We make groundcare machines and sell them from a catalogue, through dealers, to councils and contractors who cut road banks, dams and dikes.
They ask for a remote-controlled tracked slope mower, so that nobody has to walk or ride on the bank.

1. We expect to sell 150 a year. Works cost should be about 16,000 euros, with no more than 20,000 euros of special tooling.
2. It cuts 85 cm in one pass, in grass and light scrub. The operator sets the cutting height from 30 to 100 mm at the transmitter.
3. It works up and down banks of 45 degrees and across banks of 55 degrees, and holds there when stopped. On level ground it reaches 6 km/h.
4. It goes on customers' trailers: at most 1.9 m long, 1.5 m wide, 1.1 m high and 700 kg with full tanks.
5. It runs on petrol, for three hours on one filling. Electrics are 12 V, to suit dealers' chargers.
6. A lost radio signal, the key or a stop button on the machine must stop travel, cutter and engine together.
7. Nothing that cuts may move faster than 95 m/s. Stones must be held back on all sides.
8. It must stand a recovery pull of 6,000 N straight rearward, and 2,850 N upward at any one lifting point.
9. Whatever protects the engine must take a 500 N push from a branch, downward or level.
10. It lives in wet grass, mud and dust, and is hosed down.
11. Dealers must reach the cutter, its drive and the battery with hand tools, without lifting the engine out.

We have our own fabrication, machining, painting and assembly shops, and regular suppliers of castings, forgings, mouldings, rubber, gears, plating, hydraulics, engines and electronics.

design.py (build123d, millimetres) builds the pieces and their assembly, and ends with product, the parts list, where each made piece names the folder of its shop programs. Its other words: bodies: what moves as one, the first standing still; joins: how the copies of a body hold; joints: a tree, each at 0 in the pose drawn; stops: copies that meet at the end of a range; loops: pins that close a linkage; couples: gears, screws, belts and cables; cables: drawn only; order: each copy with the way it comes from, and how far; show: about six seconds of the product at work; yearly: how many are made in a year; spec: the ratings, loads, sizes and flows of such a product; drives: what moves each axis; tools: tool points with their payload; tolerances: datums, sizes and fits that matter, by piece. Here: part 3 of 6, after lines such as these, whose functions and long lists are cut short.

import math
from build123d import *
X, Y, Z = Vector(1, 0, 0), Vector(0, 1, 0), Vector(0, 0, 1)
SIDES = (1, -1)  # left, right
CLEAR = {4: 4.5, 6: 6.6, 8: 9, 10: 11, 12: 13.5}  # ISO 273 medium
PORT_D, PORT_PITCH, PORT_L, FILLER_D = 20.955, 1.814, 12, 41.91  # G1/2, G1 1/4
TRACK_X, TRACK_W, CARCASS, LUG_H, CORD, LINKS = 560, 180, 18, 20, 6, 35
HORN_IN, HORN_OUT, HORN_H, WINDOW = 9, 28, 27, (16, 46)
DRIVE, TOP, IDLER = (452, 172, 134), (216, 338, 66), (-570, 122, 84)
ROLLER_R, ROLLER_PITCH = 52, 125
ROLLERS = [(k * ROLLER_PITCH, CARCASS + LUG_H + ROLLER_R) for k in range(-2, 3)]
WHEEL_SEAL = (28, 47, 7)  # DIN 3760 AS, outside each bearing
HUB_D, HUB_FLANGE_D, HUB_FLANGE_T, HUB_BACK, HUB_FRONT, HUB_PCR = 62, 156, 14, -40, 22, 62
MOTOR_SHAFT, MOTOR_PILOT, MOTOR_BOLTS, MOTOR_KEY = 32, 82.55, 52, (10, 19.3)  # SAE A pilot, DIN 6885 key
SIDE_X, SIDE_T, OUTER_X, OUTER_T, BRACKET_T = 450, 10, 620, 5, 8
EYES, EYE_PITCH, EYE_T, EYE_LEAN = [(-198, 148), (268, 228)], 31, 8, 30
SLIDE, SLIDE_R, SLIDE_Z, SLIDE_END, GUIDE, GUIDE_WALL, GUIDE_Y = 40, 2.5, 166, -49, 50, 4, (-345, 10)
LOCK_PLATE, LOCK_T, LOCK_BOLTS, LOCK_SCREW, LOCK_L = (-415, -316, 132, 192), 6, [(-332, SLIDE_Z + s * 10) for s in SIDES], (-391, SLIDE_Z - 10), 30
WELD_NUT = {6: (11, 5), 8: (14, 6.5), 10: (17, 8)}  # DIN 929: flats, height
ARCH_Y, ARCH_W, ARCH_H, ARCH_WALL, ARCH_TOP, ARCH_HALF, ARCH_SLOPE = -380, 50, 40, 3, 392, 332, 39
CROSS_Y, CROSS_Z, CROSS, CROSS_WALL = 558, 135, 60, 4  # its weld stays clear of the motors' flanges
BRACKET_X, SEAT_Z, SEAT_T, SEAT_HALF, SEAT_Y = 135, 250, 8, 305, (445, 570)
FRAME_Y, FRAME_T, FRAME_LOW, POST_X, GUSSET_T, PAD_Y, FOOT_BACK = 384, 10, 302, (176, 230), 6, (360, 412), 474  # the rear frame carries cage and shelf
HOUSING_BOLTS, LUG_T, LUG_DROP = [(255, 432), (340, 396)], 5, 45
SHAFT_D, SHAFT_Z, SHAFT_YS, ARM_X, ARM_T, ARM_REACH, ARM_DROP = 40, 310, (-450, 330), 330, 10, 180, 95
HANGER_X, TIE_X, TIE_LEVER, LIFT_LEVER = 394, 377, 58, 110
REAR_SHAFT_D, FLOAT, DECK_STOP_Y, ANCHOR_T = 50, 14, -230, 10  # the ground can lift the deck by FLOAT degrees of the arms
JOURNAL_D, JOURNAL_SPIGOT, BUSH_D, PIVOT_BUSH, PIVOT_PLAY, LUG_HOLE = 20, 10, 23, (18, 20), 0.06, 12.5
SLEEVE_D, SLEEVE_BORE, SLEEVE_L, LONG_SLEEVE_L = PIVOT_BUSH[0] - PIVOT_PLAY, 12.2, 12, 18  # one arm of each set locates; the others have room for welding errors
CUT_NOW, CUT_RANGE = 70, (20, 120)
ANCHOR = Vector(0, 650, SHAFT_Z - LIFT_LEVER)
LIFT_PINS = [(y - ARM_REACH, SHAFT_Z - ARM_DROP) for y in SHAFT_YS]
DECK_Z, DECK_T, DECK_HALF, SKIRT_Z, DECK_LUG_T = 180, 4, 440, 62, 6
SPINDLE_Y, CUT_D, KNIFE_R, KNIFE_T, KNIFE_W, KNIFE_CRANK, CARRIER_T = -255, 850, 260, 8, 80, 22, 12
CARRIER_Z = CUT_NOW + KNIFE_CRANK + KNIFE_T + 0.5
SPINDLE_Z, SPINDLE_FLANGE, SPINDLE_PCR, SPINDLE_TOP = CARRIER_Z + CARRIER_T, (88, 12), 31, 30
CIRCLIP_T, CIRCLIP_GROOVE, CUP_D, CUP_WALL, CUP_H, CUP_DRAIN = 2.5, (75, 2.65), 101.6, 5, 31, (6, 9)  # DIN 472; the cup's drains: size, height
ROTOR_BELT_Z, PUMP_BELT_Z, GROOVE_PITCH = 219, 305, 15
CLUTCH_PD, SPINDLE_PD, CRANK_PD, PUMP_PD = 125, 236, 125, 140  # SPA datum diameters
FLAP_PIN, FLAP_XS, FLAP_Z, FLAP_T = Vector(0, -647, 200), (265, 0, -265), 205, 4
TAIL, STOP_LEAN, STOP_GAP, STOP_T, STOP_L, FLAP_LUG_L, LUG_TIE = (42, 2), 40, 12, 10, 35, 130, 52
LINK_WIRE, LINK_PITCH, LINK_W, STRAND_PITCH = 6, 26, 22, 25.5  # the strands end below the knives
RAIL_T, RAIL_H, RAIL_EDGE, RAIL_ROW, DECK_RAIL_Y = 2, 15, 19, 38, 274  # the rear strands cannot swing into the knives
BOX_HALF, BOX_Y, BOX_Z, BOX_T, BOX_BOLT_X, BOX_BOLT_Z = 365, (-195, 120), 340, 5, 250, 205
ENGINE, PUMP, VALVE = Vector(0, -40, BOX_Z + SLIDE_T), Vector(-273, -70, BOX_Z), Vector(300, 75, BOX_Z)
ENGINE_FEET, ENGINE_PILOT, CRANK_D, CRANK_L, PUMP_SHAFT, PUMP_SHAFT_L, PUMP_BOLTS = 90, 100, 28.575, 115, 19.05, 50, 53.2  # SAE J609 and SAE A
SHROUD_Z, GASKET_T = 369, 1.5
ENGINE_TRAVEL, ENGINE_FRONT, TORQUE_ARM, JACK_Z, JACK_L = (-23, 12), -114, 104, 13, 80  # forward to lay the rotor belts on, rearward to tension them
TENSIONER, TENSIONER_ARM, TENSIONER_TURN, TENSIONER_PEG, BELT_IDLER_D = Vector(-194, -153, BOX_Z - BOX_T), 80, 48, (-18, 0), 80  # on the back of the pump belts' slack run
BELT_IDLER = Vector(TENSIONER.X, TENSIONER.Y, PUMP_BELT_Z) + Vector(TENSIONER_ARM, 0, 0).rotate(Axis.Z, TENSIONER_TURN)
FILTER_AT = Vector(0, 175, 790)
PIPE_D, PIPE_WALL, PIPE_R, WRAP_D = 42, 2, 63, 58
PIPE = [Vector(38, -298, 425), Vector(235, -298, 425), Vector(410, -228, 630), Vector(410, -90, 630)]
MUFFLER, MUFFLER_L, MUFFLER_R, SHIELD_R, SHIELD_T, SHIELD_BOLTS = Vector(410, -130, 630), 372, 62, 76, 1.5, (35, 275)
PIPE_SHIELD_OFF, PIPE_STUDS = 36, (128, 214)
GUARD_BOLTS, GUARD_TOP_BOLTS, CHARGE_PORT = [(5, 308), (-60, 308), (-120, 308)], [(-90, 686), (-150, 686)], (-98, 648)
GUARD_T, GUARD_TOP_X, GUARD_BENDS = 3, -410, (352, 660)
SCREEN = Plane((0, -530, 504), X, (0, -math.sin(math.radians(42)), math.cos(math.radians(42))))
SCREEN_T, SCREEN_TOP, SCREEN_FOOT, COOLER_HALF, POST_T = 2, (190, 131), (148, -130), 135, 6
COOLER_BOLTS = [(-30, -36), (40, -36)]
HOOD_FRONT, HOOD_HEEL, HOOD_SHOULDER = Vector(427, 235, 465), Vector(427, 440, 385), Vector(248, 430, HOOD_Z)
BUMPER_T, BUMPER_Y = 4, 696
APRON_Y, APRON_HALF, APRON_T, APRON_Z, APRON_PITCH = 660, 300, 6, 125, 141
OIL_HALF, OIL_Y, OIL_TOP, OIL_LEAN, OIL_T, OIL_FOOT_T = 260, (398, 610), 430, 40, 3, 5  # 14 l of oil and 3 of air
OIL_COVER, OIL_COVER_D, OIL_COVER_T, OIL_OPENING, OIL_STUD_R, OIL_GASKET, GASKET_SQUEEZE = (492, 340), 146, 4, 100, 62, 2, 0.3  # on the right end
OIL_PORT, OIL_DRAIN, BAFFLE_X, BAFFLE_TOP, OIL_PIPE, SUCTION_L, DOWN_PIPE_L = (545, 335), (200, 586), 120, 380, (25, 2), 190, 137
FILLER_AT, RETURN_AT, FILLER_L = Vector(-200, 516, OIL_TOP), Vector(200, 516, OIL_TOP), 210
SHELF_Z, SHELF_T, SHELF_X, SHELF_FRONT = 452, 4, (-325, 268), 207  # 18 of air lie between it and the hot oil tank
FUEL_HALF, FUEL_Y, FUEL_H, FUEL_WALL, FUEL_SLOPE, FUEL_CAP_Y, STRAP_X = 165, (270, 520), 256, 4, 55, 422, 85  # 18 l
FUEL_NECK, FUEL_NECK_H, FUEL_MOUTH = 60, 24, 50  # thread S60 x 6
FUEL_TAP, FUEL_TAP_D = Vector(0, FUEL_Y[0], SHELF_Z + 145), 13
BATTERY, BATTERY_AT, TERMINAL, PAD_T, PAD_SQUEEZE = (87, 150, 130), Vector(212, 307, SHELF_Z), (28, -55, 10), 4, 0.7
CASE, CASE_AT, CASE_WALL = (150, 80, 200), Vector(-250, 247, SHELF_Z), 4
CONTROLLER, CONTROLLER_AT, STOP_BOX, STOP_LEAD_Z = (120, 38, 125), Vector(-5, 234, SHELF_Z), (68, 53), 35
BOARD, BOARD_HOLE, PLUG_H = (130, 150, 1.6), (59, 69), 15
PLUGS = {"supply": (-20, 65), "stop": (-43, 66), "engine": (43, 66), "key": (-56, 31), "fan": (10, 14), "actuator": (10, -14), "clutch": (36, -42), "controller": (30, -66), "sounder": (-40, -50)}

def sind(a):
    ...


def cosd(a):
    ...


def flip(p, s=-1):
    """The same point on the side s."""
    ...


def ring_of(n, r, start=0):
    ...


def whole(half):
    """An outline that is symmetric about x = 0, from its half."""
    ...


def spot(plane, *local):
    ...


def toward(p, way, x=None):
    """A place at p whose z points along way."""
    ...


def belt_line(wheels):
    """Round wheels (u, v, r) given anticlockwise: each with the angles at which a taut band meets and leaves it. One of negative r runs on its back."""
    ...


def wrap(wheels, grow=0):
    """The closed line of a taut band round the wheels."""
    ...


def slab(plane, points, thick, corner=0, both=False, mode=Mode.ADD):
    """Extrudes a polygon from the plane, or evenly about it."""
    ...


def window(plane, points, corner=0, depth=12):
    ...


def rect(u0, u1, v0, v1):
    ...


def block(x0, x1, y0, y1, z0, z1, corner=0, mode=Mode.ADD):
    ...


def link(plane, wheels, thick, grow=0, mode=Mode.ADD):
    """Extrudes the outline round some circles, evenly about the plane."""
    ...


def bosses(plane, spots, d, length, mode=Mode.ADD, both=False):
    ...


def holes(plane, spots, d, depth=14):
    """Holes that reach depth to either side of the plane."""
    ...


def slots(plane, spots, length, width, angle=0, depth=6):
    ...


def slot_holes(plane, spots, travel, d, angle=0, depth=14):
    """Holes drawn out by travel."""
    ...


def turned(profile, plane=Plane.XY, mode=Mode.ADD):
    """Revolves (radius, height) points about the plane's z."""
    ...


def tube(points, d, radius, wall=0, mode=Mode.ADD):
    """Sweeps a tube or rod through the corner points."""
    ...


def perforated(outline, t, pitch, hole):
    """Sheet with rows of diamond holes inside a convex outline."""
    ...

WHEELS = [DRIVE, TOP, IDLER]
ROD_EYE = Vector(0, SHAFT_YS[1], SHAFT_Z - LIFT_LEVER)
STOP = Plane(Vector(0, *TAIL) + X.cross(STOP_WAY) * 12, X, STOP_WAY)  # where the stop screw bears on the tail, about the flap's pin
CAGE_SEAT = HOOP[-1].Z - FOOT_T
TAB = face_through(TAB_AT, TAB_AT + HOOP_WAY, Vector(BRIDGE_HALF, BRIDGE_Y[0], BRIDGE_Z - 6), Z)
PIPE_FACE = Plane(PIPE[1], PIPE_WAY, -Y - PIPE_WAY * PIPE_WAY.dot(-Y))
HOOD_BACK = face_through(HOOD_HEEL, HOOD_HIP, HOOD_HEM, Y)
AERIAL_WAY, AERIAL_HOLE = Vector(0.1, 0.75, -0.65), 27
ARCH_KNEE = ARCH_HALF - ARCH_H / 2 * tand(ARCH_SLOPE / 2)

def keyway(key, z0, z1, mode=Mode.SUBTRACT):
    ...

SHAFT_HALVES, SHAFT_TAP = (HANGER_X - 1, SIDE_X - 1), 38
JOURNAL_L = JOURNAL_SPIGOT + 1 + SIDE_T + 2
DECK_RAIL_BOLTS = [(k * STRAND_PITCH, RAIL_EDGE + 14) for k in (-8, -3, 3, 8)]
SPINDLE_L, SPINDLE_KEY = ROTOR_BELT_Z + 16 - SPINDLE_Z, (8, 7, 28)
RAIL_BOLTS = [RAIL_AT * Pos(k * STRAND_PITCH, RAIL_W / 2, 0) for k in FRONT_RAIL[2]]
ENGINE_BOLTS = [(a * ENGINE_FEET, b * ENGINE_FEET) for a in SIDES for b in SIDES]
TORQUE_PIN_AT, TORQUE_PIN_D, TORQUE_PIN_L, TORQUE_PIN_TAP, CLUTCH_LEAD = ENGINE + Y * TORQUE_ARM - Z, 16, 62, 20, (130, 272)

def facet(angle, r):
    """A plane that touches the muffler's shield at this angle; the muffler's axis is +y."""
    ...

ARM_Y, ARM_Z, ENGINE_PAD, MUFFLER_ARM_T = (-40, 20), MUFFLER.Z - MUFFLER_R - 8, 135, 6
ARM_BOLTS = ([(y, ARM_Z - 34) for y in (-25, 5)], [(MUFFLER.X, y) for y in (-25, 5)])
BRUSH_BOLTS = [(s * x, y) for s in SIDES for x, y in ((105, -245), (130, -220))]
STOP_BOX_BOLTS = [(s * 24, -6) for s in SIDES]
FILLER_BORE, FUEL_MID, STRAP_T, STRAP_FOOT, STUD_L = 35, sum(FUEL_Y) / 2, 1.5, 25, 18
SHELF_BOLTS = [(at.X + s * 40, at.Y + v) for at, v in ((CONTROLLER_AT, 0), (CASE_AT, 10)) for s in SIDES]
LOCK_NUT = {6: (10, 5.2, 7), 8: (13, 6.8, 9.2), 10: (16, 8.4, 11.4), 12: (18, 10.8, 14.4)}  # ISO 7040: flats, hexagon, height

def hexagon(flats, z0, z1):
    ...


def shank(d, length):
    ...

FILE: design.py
def cap_screw(d, length):
    with BuildPart() as p:
        bosses(Plane.XY, [(0, 0)], {4: 7, 6: 10, 8: 13, 12: 18}[d], d)
        slab(Plane.XY.offset(d / 2), ring_of(6, 0.46 * d), d, mode=Mode.SUBTRACT)
        shank(d, length)
    return p.part


def button_screw(d, length):  # ISO 7380
    with BuildPart() as p:
        turned([(u * d, z * d) for u, z in ((0, 0), (0.875, 0), (0.875, 0.09), (0.79, 0.24), (0.6, 0.44), (0.4, 0.55), (0, 0.55))])
        slab(Plane.XY.offset(0.22 * d), ring_of(6, 0.37 * d), d, mode=Mode.SUBTRACT)
        shank(d, length)
    return p.part


def nut(d, flats, height, top=0):
    with BuildPart() as p:
        hexagon(flats, 0, height)
        if top:
            bosses(Plane.XY, [(0, 0)], 0.94 * flats, top)
        holes(Plane.XY, [(0, 0)], d, 20)
    return p.part


def weld_nut(d):
    return nut(d, *WELD_NUT[d])


def lock_nut(d):
    return nut(d, *LOCK_NUT[d])


def plain_ring(bore, outside, length):
    with BuildPart() as p:
        turned(rect(bore / 2, outside / 2, 0, length))
    return p.part


def bearing_rings(bore, outside, wide):
    """Inner ring with its row of balls, and the outer ring in whose groove they run."""
    r, ball = (bore + 0.32 * (outside - bore)) / 2, 0.1 * (outside - bore)
    race = lambda play: [(r + play, 0), (r + play, wide / 2 - ball - play), (r + ball + play, wide / 2 - ball - play), (r + ball + play, wide / 2 + ball + play), (r + play, wide / 2 + ball + play), (r + play, wide)]
    with BuildPart() as inner:
        turned([(bore / 2, wide), (bore / 2, 0), *race(0)])
    with BuildPart() as outer:
        turned([(outside / 2, wide), (outside / 2, 0), *race(0.05)])
    return inner.part, outer.part


def make_wheel_seal():  # its lip is drawn 0.1 into the shaft
    lip, r, wide = WHEEL_SEAL[0] / 2 - 0.1, WHEEL_SEAL[1] / 2, WHEEL_SEAL[2]
    with BuildPart() as p:
        turned([(r - 2, 0), (r, 0), (r, wide), (lip + 1, wide), (lip + 1, 4), (lip, 3), (lip + 1, 2), (lip + 3, 2), (lip + 3, wide - 2), (r - 2, wide - 2)])
    return p.part


def make_spindle_circlip():
    with BuildPart() as p:
        bosses(Plane.XY, [(0, 0)], CIRCLIP_GROOVE[0] - 0.1, CIRCLIP_T)
        holes(Plane.XY, [(1.5, 0)], 65)
        window(Plane.XY, rect(20, 40, -8, 8))
    return p.part


def make_spindle_key():
    with BuildPart() as p:
        with BuildSketch(Plane.YZ):
            SlotOverall(SPINDLE_KEY[2] - 0.1, SPINDLE_KEY[0] - 0.02, rotation=90)
        extrude(amount=SPINDLE_KEY[1])
    return p.part


def make_weld_stud():
    with BuildPart() as p:
        bosses(Plane.XY, [(0, 0)], 6, STUD_L)
    return p.part


def strand(links):
    """Chain that hangs from a rod along x."""
    wide, long = LINK_W - LINK_WIRE, LINK_PITCH + LINK_WIRE
    with BuildPart() as one:
        with BuildSketch(Plane.XY.offset(-(long - wide) / 2)) as wire:
            with Locations((wide / 2, 0)):
                Circle(LINK_WIRE / 2)
        sweep(wire.sketch, Plane.XZ * wrap([(0, (long - wide) / 2, wide / 2), (0, (wide - long) / 2, wide / 2)]), is_frenet=False)
    with BuildPart() as p:
        for k in range(links):
            add(Pos(0, 0, LINK_WIRE - long / 2 - k * (LINK_PITCH + 0.4)) * Rot(0, 0, 90 * (k + 1)) * one.part)
    return p.part


def make_screen_mesh():
    with BuildPart() as p:
        perforated([(-140, -124), (140, -124), (180, 124), (-180, 124)], 1, 10, 6.4)
    return p.part


def make_grille_mesh():
    with BuildPart() as p:
        perforated([(-164, 42), (164, 42), (204, 157), (-204, 157)], 1, 10, 7)
    return p.part


# ---------------------------------------------------------------- bought: tracks and hydraulics

def make_rubber_track():
    cord = wrap(WHEELS, CORD)
    start = -math.radians(belt_line(WHEELS)[0][1]) * (DRIVE[2] + CORD) / cord.length

    def at(k):
        f = (start + k / LINKS) % 1
        p, t = cord.position_at(f), cord.tangent_at(f)
        return Plane((0, p.X, p.Y), X, (0, t.Y, -t.X)).location

    def tapered(low, high):
        return Solid.make_loft([Wire.make_polygon(low), Wire.make_polygon(high)], ruled=True)

    def lug(s):
        outline = lambda z, v, u: [(s * a, s * b, z) for a, b in ((89.5 - u, v - 29), (89.5 - u, 29 - v), (50, 29 - v), (36, 39 - v), (9 + u, 39 - v), (9 + u, v - 19), (36, v - 19), (50, v - 29))]
        return tapered(outline(CARCASS - CORD - 6, 0, 0), outline(CARCASS - CORD + LUG_H, 13, 4))

    def horn(s):
        return tapered([(s * u, v, 2 - CORD) for u, v in rect(HORN_IN, HORN_OUT, -17, 17)], [(s * u, v, -CORD - HORN_H) for u, v in rect(HORN_IN + 2, HORN_OUT - 9, -6, 6)])

    gap = Solid.make_box(WINDOW[0], WINDOW[1], CARCASS + 12, Plane((-WINDOW[0] / 2, -WINDOW[1] / 2, -CORD - 8)))
    lugs, horns = {s: lug(s) for s in SIDES}, {s: horn(s) for s in SIDES}
    with BuildPart() as p:
        link(Plane.YZ, WHEELS, TRACK_W, CARCASS)
        link(Plane.YZ, WHEELS, TRACK_W, mode=Mode.SUBTRACT)
        add([at(k) * gap for k in range(LINKS)], mode=Mode.SUBTRACT)
        add([at(k + 0.5 + s * 0.25) * lugs[s] for k in range(LINKS) for s in SIDES] + [at(k + 0.5) * horns[s] for k in range(LINKS) for s in SIDES])
        block(-TRACK_W, TRACK_W, IDLER[0] - 100, DRIVE[0] + 100, -LUG_H, 0, mode=Mode.SUBTRACT)  # the floor presses the lugs flat
    return p.part


MOTOR_PORTS = [Vector(64, s * 24, -80) for s in SIDES]
MOTOR_END = TRACK_X - SIDE_X + HUB_FRONT - 2


def port(at, way, d=PORT_D, depth=PORT_L + 2):
    """A tapped hole into a face that looks along way."""
    bosses(Plane(Vector(at), z_dir=-Vector(way)), [(0, 0)], d, depth, Mode.SUBTRACT)


def make_track_motor():  # z = 0 lies on the side plate, x is up
    with BuildPart() as p:
        block(-66, 66, -66, 66, -18, 0, 12)
        turned([(0, 58), (36, 58), (MOTOR_PILOT / 2, 52), (MOTOR_PILOT / 2, 0), (52, 0), (52, -40), (60, -44), (60, -140), (50, -144), (50, -152), (66, -156), (66, -208), (58, -215), (0, -215)])
        block(30, MOTOR_PORTS[0].X, -44, 44, -108, -52, 6)
        port((0, 0, 58), Z, 45.1, 50)
        holes(Plane.XY, [(a * MOTOR_BOLTS, b * MOTOR_BOLTS) for a in SIDES for b in SIDES], 12, 18)
        for q in MOTOR_PORTS:
            port(q, X)
    return p.part


def make_motor_shaft():
    shoulder, r = TRACK_X - SIDE_X + HUB_BACK, MOTOR_SHAFT / 2 - 0.015
    with BuildPart() as p:
        turned([(0, 8), (22.5, 8), (22.5, shoulder), (r, shoulder), (r, MOTOR_END - 1), (r - 1, MOTOR_END), (0, MOTOR_END)])
        keyway((MOTOR_KEY[0] - 0.04, MOTOR_KEY[1] - 0.3), shoulder + 6, MOTOR_END - 6, Mode.ADD)
        port((0, 0, MOTOR_END), Z, 12, 28)
    return p.part


PUMP_PORTS = [Vector(x, 65, z) for z in (50, 190) for x in (-24, 24)]
# The case drains at its highest point, so that both sections stay under oil
PUMP_DRAIN, PUMP_CHARGE = Vector(0, -94, 342), Vector(GUARD_TOP_X - GUARD_T - PUMP.X, CHARGE_PORT[0] - PUMP.Y, CHARGE_PORT[1] - PUMP.Z)
PUMP_LUGS = [Vector(GUARD_TOP_X, *q) - PUMP for q in GUARD_TOP_BOLTS]


def make_tandem_pump():
    with BuildPart() as p:
        link(Plane.XY.offset(7), [(0, PUMP_BOLTS, 13), (-0.01, 0, 48), (0, -PUMP_BOLTS, 13), (0.01, 0, 48)], 14)
        bosses(Plane.XY, [(0, 0)], MOTOR_PILOT, -6)
        bosses(Plane.XY, [(0, 0)], 84, 350)
        for z0, z1, half in ((33, 150, 65), (160, 275, 65), (280, 322, 50)):
            block(-60, 52, -half, half, z0, z1, 12)
        for z in (120, 235):
            bosses(Plane.XZ, [(-8, z), (26, z)], 30, 92, both=True)
        block(PUMP_LUGS[0].X, 30, PUMP_DRAIN.Y, 0, 334, 358, 4)
        block(-22, 30, PUMP_DRAIN.Y, 0, 324, 360, 4)
        bosses(Plane.YZ.offset(PUMP_CHARGE.X), [tuple(PUMP_CHARGE)[1:]], 36, 80)
        port((0, 0, -6), -Z, 25.1, 40)
        holes(Plane.XY, [(0, s * PUMP_BOLTS) for s in SIDES], CLEAR[10], 16)  # SAE A flange
        for q in PUMP_PORTS:
            port(q, Y)
        port(PUMP_DRAIN, -Y)
        port(PUMP_CHARGE, -X)
        for q in PUMP_LUGS:
            port(q, -X, 8, 18)
    return p.part


PUMP_KEY, CRANK_KEY, SHAFT_SHOULDER = (4.76, 11.7), (6.35, 17.2), 12


def keyed_shaft(d, key, journal, top, shoulder, end, tap):
    turned([(0, top), (journal / 2, top), (journal / 2, shoulder), (d / 2 - 0.015, shoulder), (d / 2 - 0.015, end), (0, end)])
    keyway((key[0] - 0.04, key[1] - 0.3), end + 3, shoulder - 3, Mode.ADD)
    port((0, 0, end), -Z, tap, 34)


def make_pump_shaft():
    with BuildPart() as p:
        keyed_shaft(PUMP_SHAFT, PUMP_KEY, 25, 34, -SHAFT_SHOULDER, -PUMP_SHAFT_L, 8)
    return p.part


def make_brake_valve():
    with BuildPart() as p:
        block(-35, 35, -22, 70, 0, 108, 3)
        bosses(Plane.XY, [(0, 25)], 34, 150)
        slab(Plane.XY.offset(150), [(x, y + 25) for x, y in ring_of(6, 11)], 12)
        holes(Plane.XY, [(s * 22, 0) for s in SIDES], 8, 18)
    return p.part


COOLER_BOSS = 35
COOLER_PORTS = [Vector(s * (COOLER_HALF + COOLER_BOSS), -70, -44) for s in SIDES]


def make_oil_cooler():  # in the screen's plane, with its fan behind
    with BuildPart() as p:
        block(-COOLER_HALF, COOLER_HALF, -86, 76, -60, -14, 3)
        slots(Plane.XY.offset(-14), [(0, v) for v in range(-70, 71, 14)], 220, 7, depth=4)
        turned([(0, -60), (78, -60), (74, -84), (36, -84), (36, -104), (0, -104)], Plane((0, -5, 0)))
        for s, q in zip(SIDES, COOLER_PORTS):
            bosses(Plane(q, z_dir=-X * s), [(0, 0)], 30, COOLER_BOSS)
            port(q, X * s)
            for v, w in COOLER_BOLTS:
                port((s * COOLER_HALF, v, w), X * s, 8, 16)
    return p.part


ELBOW_TIP, END_TIP, HOSE_BORE = Vector(66, 0, 34), Vector(0, 0, 56), 13


def make_hose_elbow():
    with BuildPart() as p:
        bosses(Plane.XY, [(0, 0)], PORT_D, -PORT_L)
        hexagon(27, 0, 11)
        tube([(0, 0, 10), (0, 0, ELBOW_TIP.Z), (28, 0, ELBOW_TIP.Z)], 18, 20)
        turned([(0, 24), (11, 24), (14.5, 30), (14.5, ELBOW_TIP.X), (0, ELBOW_TIP.X)], Plane.YZ.shift_origin((0, 0, ELBOW_TIP.Z)))
        tube([(0, 0, -PORT_L - 1), (0, 0, ELBOW_TIP.Z), ELBOW_TIP + X], HOSE_BORE, 20, mode=Mode.SUBTRACT)
    return p.part


def make_hose_banjo():  # its hollow bolt and its eye, as one
    eye = ELBOW_TIP.Z
    with BuildPart() as p:
        turned([(0, -PORT_L), (PORT_D / 2, -PORT_L), (PORT_D / 2, 0), (14, 0), (14, eye - 16), (17, eye - 16), (17, eye - 13), (15, eye - 13), (19, eye - 6), (19, eye + 6), (15, eye + 13), (0, eye + 13)])
        hexagon(27, eye + 13, eye + 23)
        turned([(0, 0), (9, 0), (9, 24), (11, 24), (14.5, 30), (14.5, ELBOW_TIP.X), (0, ELBOW_TIP.X)], Plane.YZ.shift_origin((0, 0, eye)))
        bosses(Plane.XY.offset(-PORT_L), [(0, 0)], HOSE_BORE + 1, PORT_L + eye + 8, Mode.SUBTRACT)
        bosses(Plane.YZ, [(0, eye)], HOSE_BORE, ELBOW_TIP.X, Mode.SUBTRACT)
    return p.part


def make_hose_end():
    with BuildPart() as p:
        turned([(0, -PORT_L), (PORT_D / 2, -PORT_L), (PORT_D / 2, 14), (14.5, 20), (14.5, END_TIP.Z), (0, END_TIP.Z)])
        hexagon(27, 0, 11)
        holes(Plane.XY, [(0, 0)], HOSE_BORE, END_TIP.Z)
    return p.part


SOCKET_L, FILTER_INLET, FILLER_THREAD = 16, Vector(40, 0, 24), 16


def make_filler_neck():
    return plain_ring(FILLER_BORE, FILLER_D, FILLER_L)


def make_oil_filler_cap():  # z = 0 lies on the neck; the dipstick ends 30 under the oil's level
    stick = -FILLER_L - 65
    with BuildPart() as p:
        turned([(0, stick), (2.5, stick), (2.5, 0), (FILLER_D / 2, 0), (FILLER_D / 2, -FILLER_THREAD), (25, -FILLER_THREAD), (25, 16), (21, 20), (0, 20)])
        bosses(Plane.XY.offset(-8), ring_of(12, 24.5), 4, 22)
    return p.part


def make_suction_strainer():
    with BuildPart() as p:
        turned([(8, -PORT_L), (PORT_D / 2, -PORT_L), (PORT_D / 2, 0), (23, 0), (23, 95), (0, 95), (0, 92), (21, 92), (21, 8), (8, 8)])
        for plane in (Plane.XZ, Plane.YZ):
            slots(plane, [(0, 50)], 16, 70, depth=30)
    return p.part


def make_return_filter():  # its lid unscrews, and the element lifts out through the housing's notch
    with BuildPart() as p:
        turned([(0, -PORT_L), (PORT_D / 2, -PORT_L), (PORT_D / 2, 0), (30, 0), (30, 62), (28, 62), (28, 64), (30, 64), (30, 76), (25, 84), (0, 84)])
        slab(Plane.XY.offset(84), ring_of(6, 12), 8)
        bosses(Plane(FILTER_INLET, z_dir=-X), [(0, 0)], 32, 20)
        port(FILTER_INLET, X)
        tube([(0, 0, -PORT_L - 1), (0, 0, FILTER_INLET.Z), FILTER_INLET], HOSE_BORE, 10, mode=Mode.SUBTRACT)
    return p.part


def make_drain_plug():
    with BuildPart() as p:
        bosses(Plane.XY, [(0, 0)], PORT_D, -PORT_L)
        hexagon(27, 0, 9)
    return p.part


# ---------------------------------------------------------------- bought: engine and belt drive

BANKS = [Plane((0, 0, 184), (1, s, 0), (s, -1, 0)) for s in SIDES]
OIL_FILTER_AT, STARTER, OUTLET = Vector(148, -20, 92), (172, 150), PIPE[0] - ENGINE - X * GASKET_T
FILTER_FEET = [(s * 45, FILTER_AT.Y - ENGINE.Y) for s in SIDES]
FILTER_SEAT = FILTER_AT.Z - ENGINE.Z - 72


def cylinder_bank():
    """Finned barrel, head and valve cover, along z from the crankshaft."""
    with BuildPart() as p:
        block(-46, 46, -56, 56, 70, 250, 14)
        block(-56, 56, -76, 76, 244, 272, 12)
        block(-44, 44, -68, 68, 272, 284, 16)
        block(-32, 32, -58, 58, 284, 300, 14)
        for x, y in ((a * 47, b * 66) for a in SIDES for b in SIDES):  # the cover's bolts
            bosses(Plane.XY.offset(272), [(x, y)], 14, 4)
            slab(Plane.XY.offset(276), [(x + u, y + v) for u, v in ring_of(6, 5.8)], 6)
        bosses(Plane.XZ.offset(-60), [(0, 254)], 24, -40)  # spark plug cap
        with Locations(*((0, 0, z) for z in range(152, 240, 12))):
            Box(128, 144, 4)
    return p.part


def fan_grille():
    """A cone of rings with four groups of ribs, four screws on posts, and a top of rings and spokes."""
    foot, top, high = 133, 114, 66
    cone = lambda z: foot + (top - foot) * z / high
    hoops = [rect(foot - 4, foot + 6, 0, 5), rect(top - 4, top + 5, high - 6, high + 5), *(rect(cone(z) - 4, cone(z) + 4, z - 2, z + 2) for z in range(14, 56, 10)), *(rect(r * (r > 20), r + 6, high, high + 5) for r in range(20, 100, 15))]
    blade = lambda outline, t: Solid.extrude(Face(Wire.make_polygon([(r, -t / 2, z) for r, z in outline])), Y * t)
    rib = blade([(top - 2, high - 1), (foot - 2, 2), (foot + 5.5, 2), (top + 5.5, high - 1)], 6)
    with BuildPart() as p:
        with BuildSketch(Plane.XZ):
            for hoop in hoops:
                Polygon(*hoop, align=None)
        revolve(axis=Axis.Z)
        with PolarLocations(0, 10, 18):
            add(blade(rect(8, top - 1, high - 1, high + 4), 6))
        add([Rot(0, 0, group + a) * rib for group in range(20, 360, 90) for a in (-14, -7, 0, 7, 14)])
        posts = ring_of(4, foot - 1, 65)
        bosses(Plane.XY, posts, 15, 30)
        for x, y in posts:
            slab(Plane.XY.offset(30), [(x + u, y + v) for u, v in ring_of(6, 5.8)], 6)
    return p.part

def make_engine():  # z = 0 is its mounting face
    bank, grille = cylinder_bank(), fan_grille()
    with BuildPart() as p:
        block(-125, 125, ENGINE_FRONT, 135, 0, 112, 30)
        block(-115, 115, -110, 125, 112, 280, 55)
        bosses(Plane.XY, [(0, 0)], ENGINE_PILOT, -5)
        shroud = lambda z, cut: Wire.make_polygon([(x, y, z) for x, y in whole([(70, -212), (95, -246 + cut), (140 - cut / 2, -246 + cut), (214 - cut, -150), (206 - cut, 20), (125, 135 - cut)])])
        add(Solid.make_loft([shroud(272, 0), shroud(SHROUD_Z - 18, 0), shroud(SHROUD_Z, 14)], ruled=True))
        slab(Plane.XY.offset(282), whole([(92, -350), (128, -290), (128, -200)]), 62, 8)  # throttle body cover
        bosses(Plane.XY.offset(209), [(0, -225)], 70, 75)
        block(-40, 40, -225, -100, 225, 270, 8)
        slab(Plane((-177, -198, 319), (1, -1.3, 0), (-1.3, -1, 0)), rect(-26, 26, -16, 16), 14, 4, True)  # hour meter
        bosses(Plane.XY.offset(100), [STARTER], 84, 150)  # starter and its solenoid
        bosses(Plane.XY.offset(170), [(STARTER[0] + 42, STARTER[1] - 34)], 44, 75)
        slab(Plane.XY.offset(215), [(60, 60), (110, 50), (STARTER[0] + 20, STARTER[1] - 20), (STARTER[0] - 20, STARTER[1] + 20)], 30)
        tube([(100, 100, 90), (158, 86, 240), (168, 70, 366)], 22, 60)  # oil filler and dipstick
        bosses(Plane.XY.offset(366), [(168, 70)], 40, 20)
        bosses(Plane.YZ.offset(110), [(OIL_FILTER_AT.Y, OIL_FILTER_AT.Z)], 74, OIL_FILTER_AT.X - 110)
        block(100, ENGINE_PAD, -2, 62, 166, 218)
        block(-10, 62, -175, -100, 78, 150, 5)  # finned regulator
        with Locations(*((x, -181, 100) for x in range(-4, 60, 10))):
            Box(3, 14, 40)
        tube([(-135, -170, 130), (-135, -170, OUTLET.Z), (-80, OUTLET.Y, OUTLET.Z), (OUTLET.X - 6, OUTLET.Y, OUTLET.Z)], 36, 30)  # exhaust manifold
        link(Plane.YZ.offset(OUTLET.X - 7), [(OUTLET.Y, OUTLET.Z + 34, 12), (OUTLET.Y - 0.01, OUTLET.Z, 30), (OUTLET.Y, OUTLET.Z - 34, 12), (OUTLET.Y + 0.01, OUTLET.Z, 30)], 14)
        block(-60, 60, 105, 150, 300, SHROUD_Z - 4)  # air filter's bracket
        block(-60, 60, 140, 235, FILTER_SEAT - 6, FILTER_SEAT)
        block(-60, 60, 140, 150, 340, FILTER_SEAT)
        port((0, 0, -5), -Z, 40.1, 105)
        holes(Plane.XY, ENGINE_BOLTS, 10, 26)
        holes(Plane.XY.offset(SHROUD_Z), [(x, y - ENGINE.Y) for x, y in BRUSH_BOLTS], 6, 14)
        holes(Plane.XY.offset(FILTER_SEAT), FILTER_FEET, CLEAR[8], 7)
        holes(Plane.YZ.offset(OUTLET.X), [(OUTLET.Y, OUTLET.Z + s * 34) for s in SIDES], 8, 14)
        holes(Plane.YZ.offset(ENGINE_PAD), [(y - ENGINE.Y, z - ENGINE.Z) for y, z in ARM_BOLTS[0]], 8, 18)
        port(OIL_FILTER_AT, X, 20, 16)
        port(OUTLET, X, 32, 14)
        add([*(at * bank for at in BANKS), Pos(0, 0, SHROUD_Z) * grille])
    return p.part


def make_crankshaft():
    with BuildPart() as p:
        keyed_shaft(CRANK_D, CRANK_KEY, 40, 100, -SHAFT_SHOULDER, -CRANK_L, 12)
    return p.part


def make_engine_oil_filter():
    with BuildPart() as p:
        turned([(0, -14), (10, -14), (10, 0), (34, 0), (34, 6), (33, 8), (33, 78), (30, 85), (24, 87), (0, 87)])
    return p.part


def make_air_filter():  # with its rain cap, dust valve and intake duct
    snout = Vector(-0.25, 0.9, 0.36).normalized()
    with BuildPart() as p:
        bead = lambda u, wide=6, high=3: ((58, u), (58 + high, u + 1), (58 + high, u + wide - 1), (58, u + wide))
        ribs = [*bead(-72), *bead(-62), *bead(-52), *bead(-40, 52, 1.5), *bead(18), *bead(28), *bead(48, 22, 5)]  # beads, the band clamp between them, and the lid's rim
        turned([(0, -165), (40, -165), (54, -150), (58, -115), *ribs, (58, 120), (48, 135), (0, 135)], Plane.YZ)
        turned([(0, 20), (26, 20), (26, 108), (58, 116), (64, 120), (64, 144), (40, 158), (0, 162)], Plane((-85, 8, -8), z_dir=snout))
        turned([(0, 30), (18, 30), (18, 78), (24, 84), (10, 112), (0, 112)], Plane((108, 0, 0), z_dir=(0.3, -0.1, -1)))
        for a in (35, 155, 275):  # the lid's wire latches
            side = Plane((0, 0, 0), X, (0, -sind(a), cosd(a)))
            slab(side.offset(55), rect(58, 80, -7, 7), 12, 2)
            for v in (-5, 5):
                tube([spot(side, *q) for q in ((64, v, 60), (60, v, 71), (44, v, 71), (38, v, 55))], 3, 4)
        block(-60, 60, -18, 18, -72, -50, 3)
        tube([q - FILTER_AT for q in (FILTER_AT - X * 160, FILTER_AT - X * 232, Vector(-222, 15, 770), Vector(-125, -222, 760), Vector(-30, -292, 750), Vector(-30, -292, 690))], 56, 40)
        for u in (-172, -186):  # the duct's clamps
            bosses(Plane.YZ.offset(u), [(0, 0)], 61, 8)
        for s in SIDES:
            port((s * FILTER_FEET[0][0], 0, -72), -Z, 8, 16)
    return p.part


def make_exhaust_wrap():
    with BuildPart() as p:
        tube([PIPE[0] + X * 24, *PIPE[1:3], MUFFLER - Y * 10], WRAP_D, PIPE_R, (WRAP_D - PIPE_D) / 2)
        bosses(PIPE_FACE, [(u, 0) for u in PIPE_STUDS], 13, WRAP_D, Mode.SUBTRACT)
    return p.part


def make_muffler():
    with BuildPart() as p:
        turned([(PIPE_D / 2 + 0.15, 42), (PIPE_D / 2 + 0.15, -8), (25, -8), (28, 2), (42, 7), (44, 5), (48, 6), (50, 10), (MUFFLER_R - 4, 14), (MUFFLER_R - 4, 8), (MUFFLER_R + 2, 8), (MUFFLER_R + 2, 22), (MUFFLER_R, 22), (MUFFLER_R, MUFFLER_L - 30), (MUFFLER_R + 2, MUFFLER_L - 30), (MUFFLER_R + 2, MUFFLER_L - 24), (MUFFLER_R, MUFFLER_L - 24),
                (52, MUFFLER_L - 16), (0, MUFFLER_L - 12), (0, 42)], Plane((0, 0, 0), X, Y))
        tube([(-10, MUFFLER_L - 30, -12), (-10, MUFFLER_L + 2, -12)], 36, 30, 1.5)
        block(-16, 16, ARM_Y[0] - MUFFLER.Y, ARM_Y[1] - MUFFLER.Y, ARM_Z - MUFFLER.Z, -50)
        for a in (-54, 54):
            bosses(facet(a, SHIELD_R), [(u, 0) for u in SHIELD_BOLTS], 14, -20)
            holes(facet(a, SHIELD_R), [(u, 0) for u in SHIELD_BOLTS], 6, 13)
        for x, y in ARM_BOLTS[1]:
            port(Vector(x, y, ARM_Z) - MUFFLER, -Z, 8, 16)
    return p.part


BELT_TOP, BELT_FOOT = (2.8, 6.35), (-7.2, 2.9)  # SPA section: height over the datum line, half width
GROOVES, PULLEY_HALF = (-GROOVE_PITCH / 2, GROOVE_PITCH / 2), 18


def v_rim(pd):
    r, deep = pd / 2 + BELT_TOP[0], (-11.2, 1.52)
    return [(r, -PULLEY_HALF), *(q for z in GROOVES for q in ((r, z - BELT_TOP[1]), (pd / 2 + deep[0], z - deep[1]), (pd / 2 + deep[0], z + deep[1]), (r, z + BELT_TOP[1]))), (r, PULLEY_HALF)]


def pulley(pd, bore, key, hub, high):
    """With two grooves, whose middle is z = 0; its hub reaches up to high."""
    rim, half = pd / 2 - 18, PULLEY_HALF
    with BuildPart() as p:
        turned([(bore / 2, -half), (hub / 2, -half), (hub / 2, -5), (rim, -5), (rim, -half), *v_rim(pd), (rim, half), (rim, 5), (hub / 2, 5), (hub / 2, high), (bore / 2, high)])
        keyway(key, -half, high)
    return p.part


def make_crank_pulley():
    return pulley(CRANK_PD, CRANK_D, CRANK_KEY, 48, ENGINE.Z - SHAFT_SHOULDER - PUMP_BELT_Z)


def make_pump_pulley():
    return pulley(PUMP_PD, PUMP_SHAFT, PUMP_KEY, 40, PUMP.Z - SHAFT_SHOULDER - PUMP_BELT_Z)


def make_spindle_pulley():
    return pulley(SPINDLE_PD, SPINDLE_TOP + 0.01, (SPINDLE_KEY[0], SPINDLE_TOP / 2 + 3.3), 46, PULLEY_HALF)


def make_belt_tensioner():  # z = 0 lies under the engine plate; its sprung arm is drawn as it stands on new belts
    x, y, z = BELT_IDLER - TENSIONER
    arm = z - PULLEY_HALF - 9
    with BuildPart() as p:
        bosses(Plane.XY, [(0, 0)], 56, arm)
        bosses(Plane.XY, [TENSIONER_PEG], 6, BOX_T - 1)
        link(Plane.XY.offset(arm), [(0, 0, 29), (x, y, 16)], 10)
        turned([(0, arm - z), (13, arm - z), (13, -3), (16, -3), (16, 3), (13, 3), (13, 12), (0, 12)], Plane((x, y, z)))
        port((0, 0, 0), Z, 10, 24)
    return p.part


def make_belt_idler_pulley():
    r, half = BELT_IDLER_D / 2, PULLEY_HALF
    with BuildPart() as p:
        turned([(13.05, -9), (22, -9), (22, -2), (r - 3, -2), (r - 3, -half), (r, -half), (r, half), (r - 3, half), (r - 3, 2), (22, 2), (22, 9), (13.05, 9), (13.05, 3.05), (16.05, 3.05), (16.05, -3.05), (13.05, -3.05)])
    return p.part


# The crank bolt lies in a recess of the clutch, so that belts pass between it and the deck
CLUTCH_TOP, CLUTCH_END, COIL_TAB, CLUTCH_SPACER = PUMP_BELT_Z - PULLEY_HALF - ROTOR_BELT_Z, 6, 6, (8.4, 13, 8)
COIL_TOP = TORQUE_PIN_AT.Z - TORQUE_PIN_L - (CLUTCH_SPACER[2] - COIL_TAB) / 2 - ROTOR_BELT_Z


def make_clutch():  # rotor, armature and pulley, drawn engaged
    with BuildPart() as p:
        turned([(CRANK_D / 2, CLUTCH_END), (26, CLUTCH_END), (26, -PULLEY_HALF), *v_rim(CLUTCH_PD), (50, PULLEY_HALF), (50, 21), (72, 21), (72, 42), (24.95, 42), (24.95, COIL_TOP + 0.1), (30, COIL_TOP + 0.1), (30, CLUTCH_TOP), (CRANK_D / 2, CLUTCH_TOP)])
        keyway(CRANK_KEY, CLUTCH_END, CLUTCH_TOP)
    return p.part


def make_clutch_coil():
    with BuildPart() as p:
        turned(rect(25, 62, 42.2, COIL_TOP))
        block(-16, 16, 40, TORQUE_ARM + 18, COIL_TOP - COIL_TAB, COIL_TOP, 5)
        slot_holes(Plane.XY.offset(COIL_TOP), [(0, TORQUE_ARM)], 6, CLUTCH_SPACER[1] + 0.4, 90)  # floats on its spacer
    return p.part


def v_belt(wheels):
    line = wrap(wheels)
    with BuildPart() as p:
        with BuildSketch(Plane(line @ 0, (line % 0).cross(Z), -(line % 0))):
            Polygon(*((u, s * w) for (u, w), s in ((BELT_TOP, 1), (BELT_FOOT, 1), (BELT_FOOT, -1), (BELT_TOP, -1))), align=None)
        sweep(path=line)
    return p.part


def make_rotor_belt():
    return v_belt([(0, ENGINE.Y, CLUTCH_PD / 2), (0, SPINDLE_Y, SPINDLE_PD / 2)])


def make_pump_belt():
    return v_belt([(0, ENGINE.Y, CRANK_PD / 2), (PUMP.X, PUMP.Y, PUMP_PD / 2), (BELT_IDLER.X, BELT_IDLER.Y, -BELT_IDLER_D / 2 - BELT_TOP[0])])


# ---------------------------------------------------------------- bought: electrics

ACTUATOR_L, CLEVIS = (ANCHOR - ROD_EYE).length, 14


def make_lift_actuator():  # from its rear eye along z
    with BuildPart() as p:
        link(Plane.YZ, [(0, 0, 17), (0, 32, 17.5)], ARM_T)
        block(-30, 95, -28, 28, 30, 88, 14)
        bosses(Plane.XY.offset(88), [(0, 0)], 50, 134)
        bosses(Plane.XY.offset(88), [(64, 0)], 54, 112)
        holes(Plane.YZ, [(0, 0)], PIVOT_BUSH[0])
        port((0, 0, 222), Z, 28.1, 142)
    return p.part


def make_actuator_rod():
    with BuildPart() as p:
        bosses(Plane.XY.offset(120), [(0, 0)], 28, ACTUATOR_L - 176)
        block(-CLEVIS, CLEVIS, -15, 15, ACTUATOR_L - 60, ACTUATOR_L + 16)
        block(-SLEEVE_L / 2, SLEEVE_L / 2, -16, 16, ACTUATOR_L - 53, ACTUATOR_L + 17, mode=Mode.SUBTRACT)
        holes(Plane.YZ, [(0, ACTUATOR_L)], SLEEVE_BORE, 15)
    return p.part


def make_beacon():
    with BuildPart() as p:
        turned([(0, 0), (56, 0), (56, 5), (48, 16), (30, 16), (30, 42), (46, 42), (46, 47), (40, 51), (0, 52)])
        holes(Plane.XY, [(s * 35, 0) for s in SIDES], 6, 14)
    return p.part


TERMINAL_TOPS = [Vector(s * TERMINAL[0], TERMINAL[1], BATTERY[2] + TERMINAL[2]) for s in (-1, 1)]  # plus, minus


def make_battery():
    with BuildPart() as p:
        block(-BATTERY[0] / 2, BATTERY[0] / 2, -BATTERY[1] / 2, BATTERY[1] / 2, 0, BATTERY[2], 5)
        bosses(Plane.XY.offset(BATTERY[2]), [tuple(q)[:2] for q in TERMINAL_TOPS], 14, TERMINAL[2])
        port(TERMINAL_TOPS[0], Z, 6, 10)
    return p.part


FUSE_H = 12


def bolt_on_fuse():
    with BuildPart() as p:
        turned([(0, -8), (3, -8), (3, 0), (10, 0), (10, FUSE_H - 9), (7, FUSE_H - 9), (7, FUSE_H), (0, FUSE_H)])
    return p.part


def make_controller():  # its plug looks toward +x
    long, wide, high = CONTROLLER
    with BuildPart() as p:
        block(-long / 2, long / 2, -wide / 2, wide / 2, 0, high, 6)
        block(0, long / 2 + 14, -12, 12, 22, high - 6, 3)
        holes(Plane.XY, [(s * 40, 0) for s in SIDES], 6, 14)
    return p.part


RECEIVER_STUDS, RECEIVER_LUG, RECEIVER_PLUG = [(u, 24) for u in (-32, 112)], 4, Vector(70, 60, -18)


def make_radio_receiver():  # z = 0 lies inside the housing's wing
    with BuildPart() as p:
        block(-20, 100, -14, RECEIVER_PLUG.Y, -32, 0, 8)
        link(Plane.XY.offset(-RECEIVER_LUG / 2), [(*q, 11) for q in RECEIVER_STUDS], RECEIVER_LUG)
        holes(Plane.XY, RECEIVER_STUDS, CLEAR[6])
        port((0, 0, 0), Z, 12, 10)
    return p.part


def make_stop_box():  # with its gland
    half, high, side = STOP_BOX[0] / 2, STOP_BOX[1], Plane.YZ.shift_origin((0, 0, STOP_LEAD_Z))
    with BuildPart() as p:
        block(-half, half, -half, half, 0, high, 7)
        turned([(0, half), (9, half), (9, half + 14), (6, half + 19), (0, half + 19)], side)
        block(4 - half, half - 4, 4 - half, half - 4, 16, high - 8, 3, Mode.SUBTRACT)
        bosses(side, [(0, 0)], 6, half + 19, Mode.SUBTRACT)
        holes(Plane.XY.offset(high), [(0, 0)], 22, 8)
        holes(Plane.XY, STOP_BOX_BOLTS, 6, 14)
    return p.part


CASE_POSTS = [(a * (CASE[0] / 2 - 8), CASE[2] / 2 + b * (CASE[2] / 2 - 8)) for a in SIDES for b in SIDES]
BOARD_AT = Plane((0, CASE[1] / 2 - CASE_WALL - 8, CASE[2] / 2 + 2), X, -Y)
PANEL_Y, PANEL_ZS, GLAND_ZS = -20, (160, 52), range(32, 180, 28)
TOP_GLANDS = [Vector(x, -4, CASE[2]) for x in (-46, -16, PLUGS["engine"][0])]  # stop circuit, minus, engine


def make_relay_case():  # open toward -y
    x, y = CASE[0] / 2, CASE[1] / 2
    with BuildPart() as p:
        slab(Plane.XZ.offset(-y), rect(-x, x, 0, CASE[2]), CASE[1], 6)
        block(CASE_WALL - x, x - CASE_WALL, -y, y - CASE_WALL, 17, CASE[2] - CASE_WALL, mode=Mode.SUBTRACT)
        bosses(Plane.XZ.offset(CASE_WALL - y), CASE_POSTS, 12, CASE[1] - CASE_WALL)
        bosses(BOARD_AT, [(a * BOARD_HOLE[0], b * BOARD_HOLE[1]) for a in SIDES for b in SIDES], 9, -8)
        holes(BOARD_AT, [(a * BOARD_HOLE[0], b * BOARD_HOLE[1]) for a in SIDES for b in SIDES], 4, 9)
        holes(Plane.XZ.offset(y), CASE_POSTS, 4, 12)
        holes(Plane.XY, [(u - CASE_AT.X, v - CASE_AT.Y) for u, v in SHELF_BOLTS[2:]], 6, 14)
        holes(Plane.YZ.offset(-x), [(PANEL_Y, z) for z in PANEL_ZS], 22, 5)
        holes(Plane.YZ.offset(x), [(PANEL_Y, z) for z in GLAND_ZS], 20, 5)
        holes(Plane.XY.offset(CASE[2]), [tuple(q)[:2] for q in TOP_GLANDS], 20, 5)
    return p.part


def make_relay_case_lid():
    with BuildPart() as p:
        slab(Plane.XZ, rect(-CASE[0] / 2, CASE[0] / 2, 0, CASE[2]), CASE_WALL, 6)
        holes(Plane.XZ, CASE_POSTS, CLEAR[4])
    return p.part


def panel_unit(profile):
    turned([(0, -22), (11, -22), (11, 0), *profile])


def make_emergency_stop_button():
    with BuildPart() as p:
        panel_unit([(15, 0), (15, 12), (9, 12), (9, 18), (20, 18), (20, 26), (14, 31), (0, 32)])
    return p.part


def make_main_switch():
    with BuildPart() as p:
        panel_unit([(18, 0), (18, 8), (9, 10), (9, 22), (0, 22)])
        block(-4, 4, -24, 24, 20, 40, 2)
        port((0, 0, -22), -Z, 6, 10)
    return p.part


def make_start_sounder():
    with BuildPart() as p:
        panel_unit([(18, 0), (18, 14), (5, 16), (5, 10), (0, 10)])
    return p.part


def make_cable_gland():  # drawn tightened on a lead of 8
    with BuildPart() as p:
        turned([(4, -8), (10, -8), (10, 0), (11.5, 0), (11.5, 18), (8, 24), (4, 24)])
        slab(Plane.XY, ring_of(6, 13.8), 4)
        holes(Plane.XY, [(0, 0)], 8, 30)
    return p.part


def make_grommet():
    with BuildPart() as p:
        turned([(4.5, 2), (11, 2), (11, 0), (8, 0), (8, -BOX_T), (10, -BOX_T), (8, -BOX_T - 3), (4.5, -BOX_T - 3)])
    return p.part


def make_fuel_neck():  # z = 0 lies on the tank, to which its flange is spin-welded
    bore, spigot = FUEL_MOUTH / 2 - 3, FUEL_MOUTH / 2 - 0.2
    with BuildPart() as p:
        turned([(bore, -FUEL_WALL), (spigot, -FUEL_WALL), (spigot, 0), (36, 0), (36, 4), (FUEL_NECK / 2, 4), (FUEL_NECK / 2, FUEL_NECK_H), (bore, FUEL_NECK_H)])
    return p.part


def make_fuel_cap():  # z = 0 lies on the neck
    with BuildPart() as p:
        turned([(0, 0), (FUEL_NECK / 2, 0), (FUEL_NECK / 2, -18), (36, -18), (36, 3), (33, 6), (0, 7)])
        bosses(Plane.XY.offset(-15), ring_of(16, 35.5), 6, 17)
    return p.part


PICK_UP_H = 40


def make_fuel_pick_up():  # its weight carries the hose's end to wherever the petrol lies
    with BuildPart() as p:
        turned([(0, 0), (13, 0), (13, 26), (4, 30), (4, PICK_UP_H), (0, PICK_UP_H)])
    return p.part


def make_fuel_tap():  # pushes into the tank's wall
    r = FUEL_TAP_D / 2
    with BuildPart() as p:
        turned([(2, -12), (r - 1, -12), (r + 0.6, -7), (r + 0.6, -FUEL_WALL - 0.4), (r, -FUEL_WALL - 0.4), (r, 0), (9, 0), (9, 3), (7, 3), (7, 24), (2, 24)])
        block(-2, 2, 6, 22, 8, 20, 1)
    return p.part


def make_terminal_boot():  # 4% under the fuse's stud
    with BuildPart() as p:
        turned([(6.7, FUSE_H - 8), (10, FUSE_H - 8), (10, FUSE_H + 2), (6, FUSE_H + 8), (4, FUSE_H + 8), (4, FUSE_H), (6.7, FUSE_H)])
    return p.part


def make_battery_pad():
    with BuildPart() as p:
        block(-11, 11, -65, 65, 0, PAD_T)
    return p.part


def make_aerial():  # its whip leans toward +x
    lean = AERIAL_WAY.get_angle(HOOD_BACK.z_dir)
    with BuildPart() as p:
        turned([(0, -8), (6, -8), (6, 0), (9, 0), (9, 19), (0, 21)])
        turned([(0, -3), (7.5, -3), (6.5, 52), (10, 58), (10, 66), (0, 68)], Plane((0, 0, 14), z_dir=(sind(lean), 0, cosd(lean))))
    return p.part


# ---------------------------------------------------------------- where each copy stands; left before right

HERE = [Location()]


def across(x, spots, way=1, turn=Y):
    """On both sides at x: a place at each (y, z), whose z points outward (or inward)."""
    return [toward((s * x, y, z), X * s * way, turn) for s in SIDES for y, z in spots]


def pairs(x, spots=((0, 0),)):
    return [Pos(s * x, y, z) for s in SIDES for y, z in spots]


def on(places, *offsets):
    """Further places, set off from each of these."""
    return [at * off for at in places for off in offsets]


def up(z):
    return Pos(0, 0, z)


def down(z):
    return Pos(0, 0, z) * Rot(180, 0, 0)


def spread(spots, at=Location()):
    return [Pos(*q) * at for q in spots]


def both_ways(point, way):
    return [toward(flip(point, s), flip(way, s)) for s in SIDES]


FRAMED = [*ROLLERS, TOP[:2]]
SPROCKETS, IDLERS = across(TRACK_X, [DRIVE[:2]]), across(TRACK_X, [IDLER[:2]])
AXLES = across(TRACK_X, FRAMED) + IDLERS
MOTORS = across(SIDE_X, [DRIVE[:2]], turn=Z)
FORKS = pairs(TRACK_X, [IDLER[:2]])
LOCK_X = TRACK_X + GUIDE / 2 + WELD_NUT[8][1] + LOCK_T
EYE_PLACES = [toward((s * (OUTER_X + OUTER_T), y, z), X * s, Y * s) for s in SIDES for y, z in EYES]
HITCHES = [toward((s * (OUTER_X + OUTER_T), ROLLER_PITCH / 2, ROLLERS[2][1]), X * s, Y * s) for s in SIDES]  # between the middle roller and the next
JOURNALS = [toward((s * (half + JOURNAL_L - JOURNAL_SPIGOT - 1), y, SHAFT_Z), X * s) for half, y in zip(SHAFT_HALVES, SHAFT_YS) for s in SIDES]
# A pivot is a place in the middle of its sleeve: front arm, rear arm, then the flap's
NARROW_PINS = [toward((ARM_X, *q), X) for q in LIFT_PINS] + [toward(FLAP_PIN, -X)]
WIDE_PINS = [toward((-ARM_X, *q), -X) for q in LIFT_PINS] + [toward(FLAP_PIN + X * s * FLAP_XS[0], -X * s) for s in SIDES]
ACTUATOR_PINS = [toward(ANCHOR, -X), toward(ROD_EYE, -X)]
NARROW_HALF, WIDE_HALF, ACTUATOR_HALVES = SLEEVE_L / 2 + DECK_LUG_T, LONG_SLEEVE_L / 2 + DECK_LUG_T, (SLEEVE_L / 2 + ANCHOR_T, CLEVIS)  # to the outside of the cheeks
CHEEKS = [Pos(at.position + X * s * (half - DECK_LUG_T / 2)) for pins, half in ((NARROW_PINS[:2], NARROW_HALF), (WIDE_PINS, WIDE_HALF), (NARROW_PINS[2:], NARROW_HALF)) for at in pins for s in SIDES]
LUG_TIES = [at * Pos(0, 0, WIDE_HALF) for at in (Pos(0, LUG_TIE, 0) * pin for pin in WIDE_PINS[2:])]
TIE_PINS = [toward((TIE_X + ARM_T / 2 + SLEEVE_L / 2, y, SHAFT_Z - TIE_LEVER), X) for y in SHAFT_YS]
STOPS = [Pos(FLAP_PIN + X * s * FLAP_XS[0]) * STOP.location for s in SIDES]
CARRIER = Pos(0, SPINDLE_Y, CARRIER_Z)
KNIFE_PINS = [CARRIER * Rot(0, 0, a) * Pos(KNIFE_R, 0, 0) for a in (0, 180)]
DECK_RAIL_AT = Pos(0, DECK_RAIL_Y, DECK_Z - DECK_T) * Rot(0, 0, 180)
RAIL_FIXINGS = RAIL_BOLTS + on([DECK_RAIL_AT], *spread(DECK_RAIL_BOLTS))
ROD_Z = RAIL_T + LINK_WIRE / 2 - RAIL_H
BOX_BOLTS = [toward((s * BOX_BOLT_X, y, BOX_BOLT_Z), Y * way, X) for y, way in zip(BOX_Y, (-1, 1)) for s in SIDES]
CRANK, PUMP_AT = Pos(ENGINE), Pos(PUMP)
UNDER_PLATE, UNDER_SHELF = down(BOX_Z - BOX_T), down(SHELF_Z - SHELF_T)
FLANGE_AT = toward(PIPE[0], X, Z)
SHIELD_SCREWS = [Pos(MUFFLER) * facet(a, SHIELD_R).location * Pos(u, 0, SHIELD_T) for a in (-54, 54) for u in SHIELD_BOLTS]
TABS = [TAB.location, toward(flip(TAB.origin), -flip(TAB.z_dir), flip(TAB.x_dir))]
BACK = toward((0, BUMPER_Y + BUMPER_T, 0), Y, -X)
APRON = toward((0, APRON_Y, 0), Y, -X)
TANK_END = toward((-OIL_HALF - OIL_T, *OIL_COVER), -X, Y)
TANK_COVER = TANK_END * up(OIL_GASKET - GASKET_SQUEEZE)
# Sockets: drain, return, brake valve's return, suction, strainer
TANK_SOCKETS = [Pos(*OIL_DRAIN) * down(SEAT_Z), Pos(RETURN_AT), toward((OIL_HALF + OIL_T, *OIL_PORT), X), TANK_COVER * up(OIL_COVER_T), TANK_COVER * down(-SUCTION_L)]
RETURN_FILTER = TANK_SOCKETS[1] * up(SOCKET_L) * Rot(0, 0, -55)
PLUS = Pos(BATTERY_AT + TERMINAL_TOPS[0])
CASE_PLACE = Pos(CASE_AT)
PANEL = [CASE_PLACE * toward((-CASE[0] / 2, PANEL_Y, z), -X, Y) for z in PANEL_ZS]
MOTOR_ELBOWS = [toward((at * Pos(q)).position, Z, -X * s - Y) for s, at in zip(SIDES, MOTORS) for q in sorted(MOTOR_PORTS, key=lambda q: -q.Y * s)]
COOLER_BANJOS = [toward(spot(SCREEN, *q), X * s, Y) for s, q in zip(SIDES, COOLER_PORTS)]
TANK_ELBOWS = [toward((at * up(SOCKET_L)).position, at.z_axis.direction, way) for at, way in zip(TANK_SOCKETS[2:], ((0, -1, 0.15), (0, -1, 0.25)))]
JACK = toward(ENGINE + (0, ENGINE_FRONT, JACK_Z), -Y, X)  # where the jack screw bears on the crankcase
JACK_LUG_GAP = ENGINE.Y + ENGINE_FRONT - BOX_Y[0]
TORQUE_STOP = Pos(TORQUE_PIN_AT) * down(-TORQUE_PIN_L)
CHARGE_ELBOW = toward(PUMP + PUMP_CHARGE, -X, (0, 0.6, -0.8))
HOSE_ENDS = [toward(PUMP + q, Y) for q in PUMP_PORTS] + [toward(PUMP + PUMP_DRAIN, -Y), RETURN_FILTER * toward(FILTER_INLET, X)]

PLACES = {
    "Side plate": pairs(SIDE_X + SIDE_T / 2),
    "Arch top": [Pos(0, ARCH_Y, ARCH_TOP - ARCH_H / 2)],
    "Arch leg": [Pos(s * ARCH_KNEE, ARCH_Y, ARCH_TOP - ARCH_H / 2) * Rot(0, 0, 90 - 90 * s) * Rot(0, ARCH_SLOPE, 0) for s in SIDES],
    "Cross tube": [Pos(0, CROSS_Y, CROSS_Z)],
    "Shaft hanger": pairs(HANGER_X + SIDE_T / 2, [(SHAFT_YS[0], SHAFT_Z)]),
    "Rear bracket": pairs(BRACKET_X),
    "Bumper pad": pairs(BRACKET_X, [(BUMPER_Y - 5, 0)]),
    "Tank seat": [up(SEAT_Z)],
    "Rear frame": [Pos(0, FRAME_Y, 0)],
    "Cage pad": pairs(sum(POST_X) / 2, [(0, CAGE_SEAT)]),
    "Cage gusset": pairs(POST_X[0] + GUSSET_T / 2) + pairs(POST_X[1] - GUSSET_T / 2),
    "Anchor lug": pairs((SLEEVE_L + ANCHOR_T) / 2),
    "Deck stop": [Pos(s * SIDE_X, DECK_STOP_Y, DECK_Z + CUT_RANGE[1] - CUT_NOW + 3) * Rot(0, 0, 90 - 90 * s) for s in SIDES],
    "Housing lug": [Pos(s * HOOD_FRONT.X, y, z) * Rot(0, 0, 90 * s) * Rot(0, 0, 180) for s in SIDES for y, z in HOUSING_BOLTS],
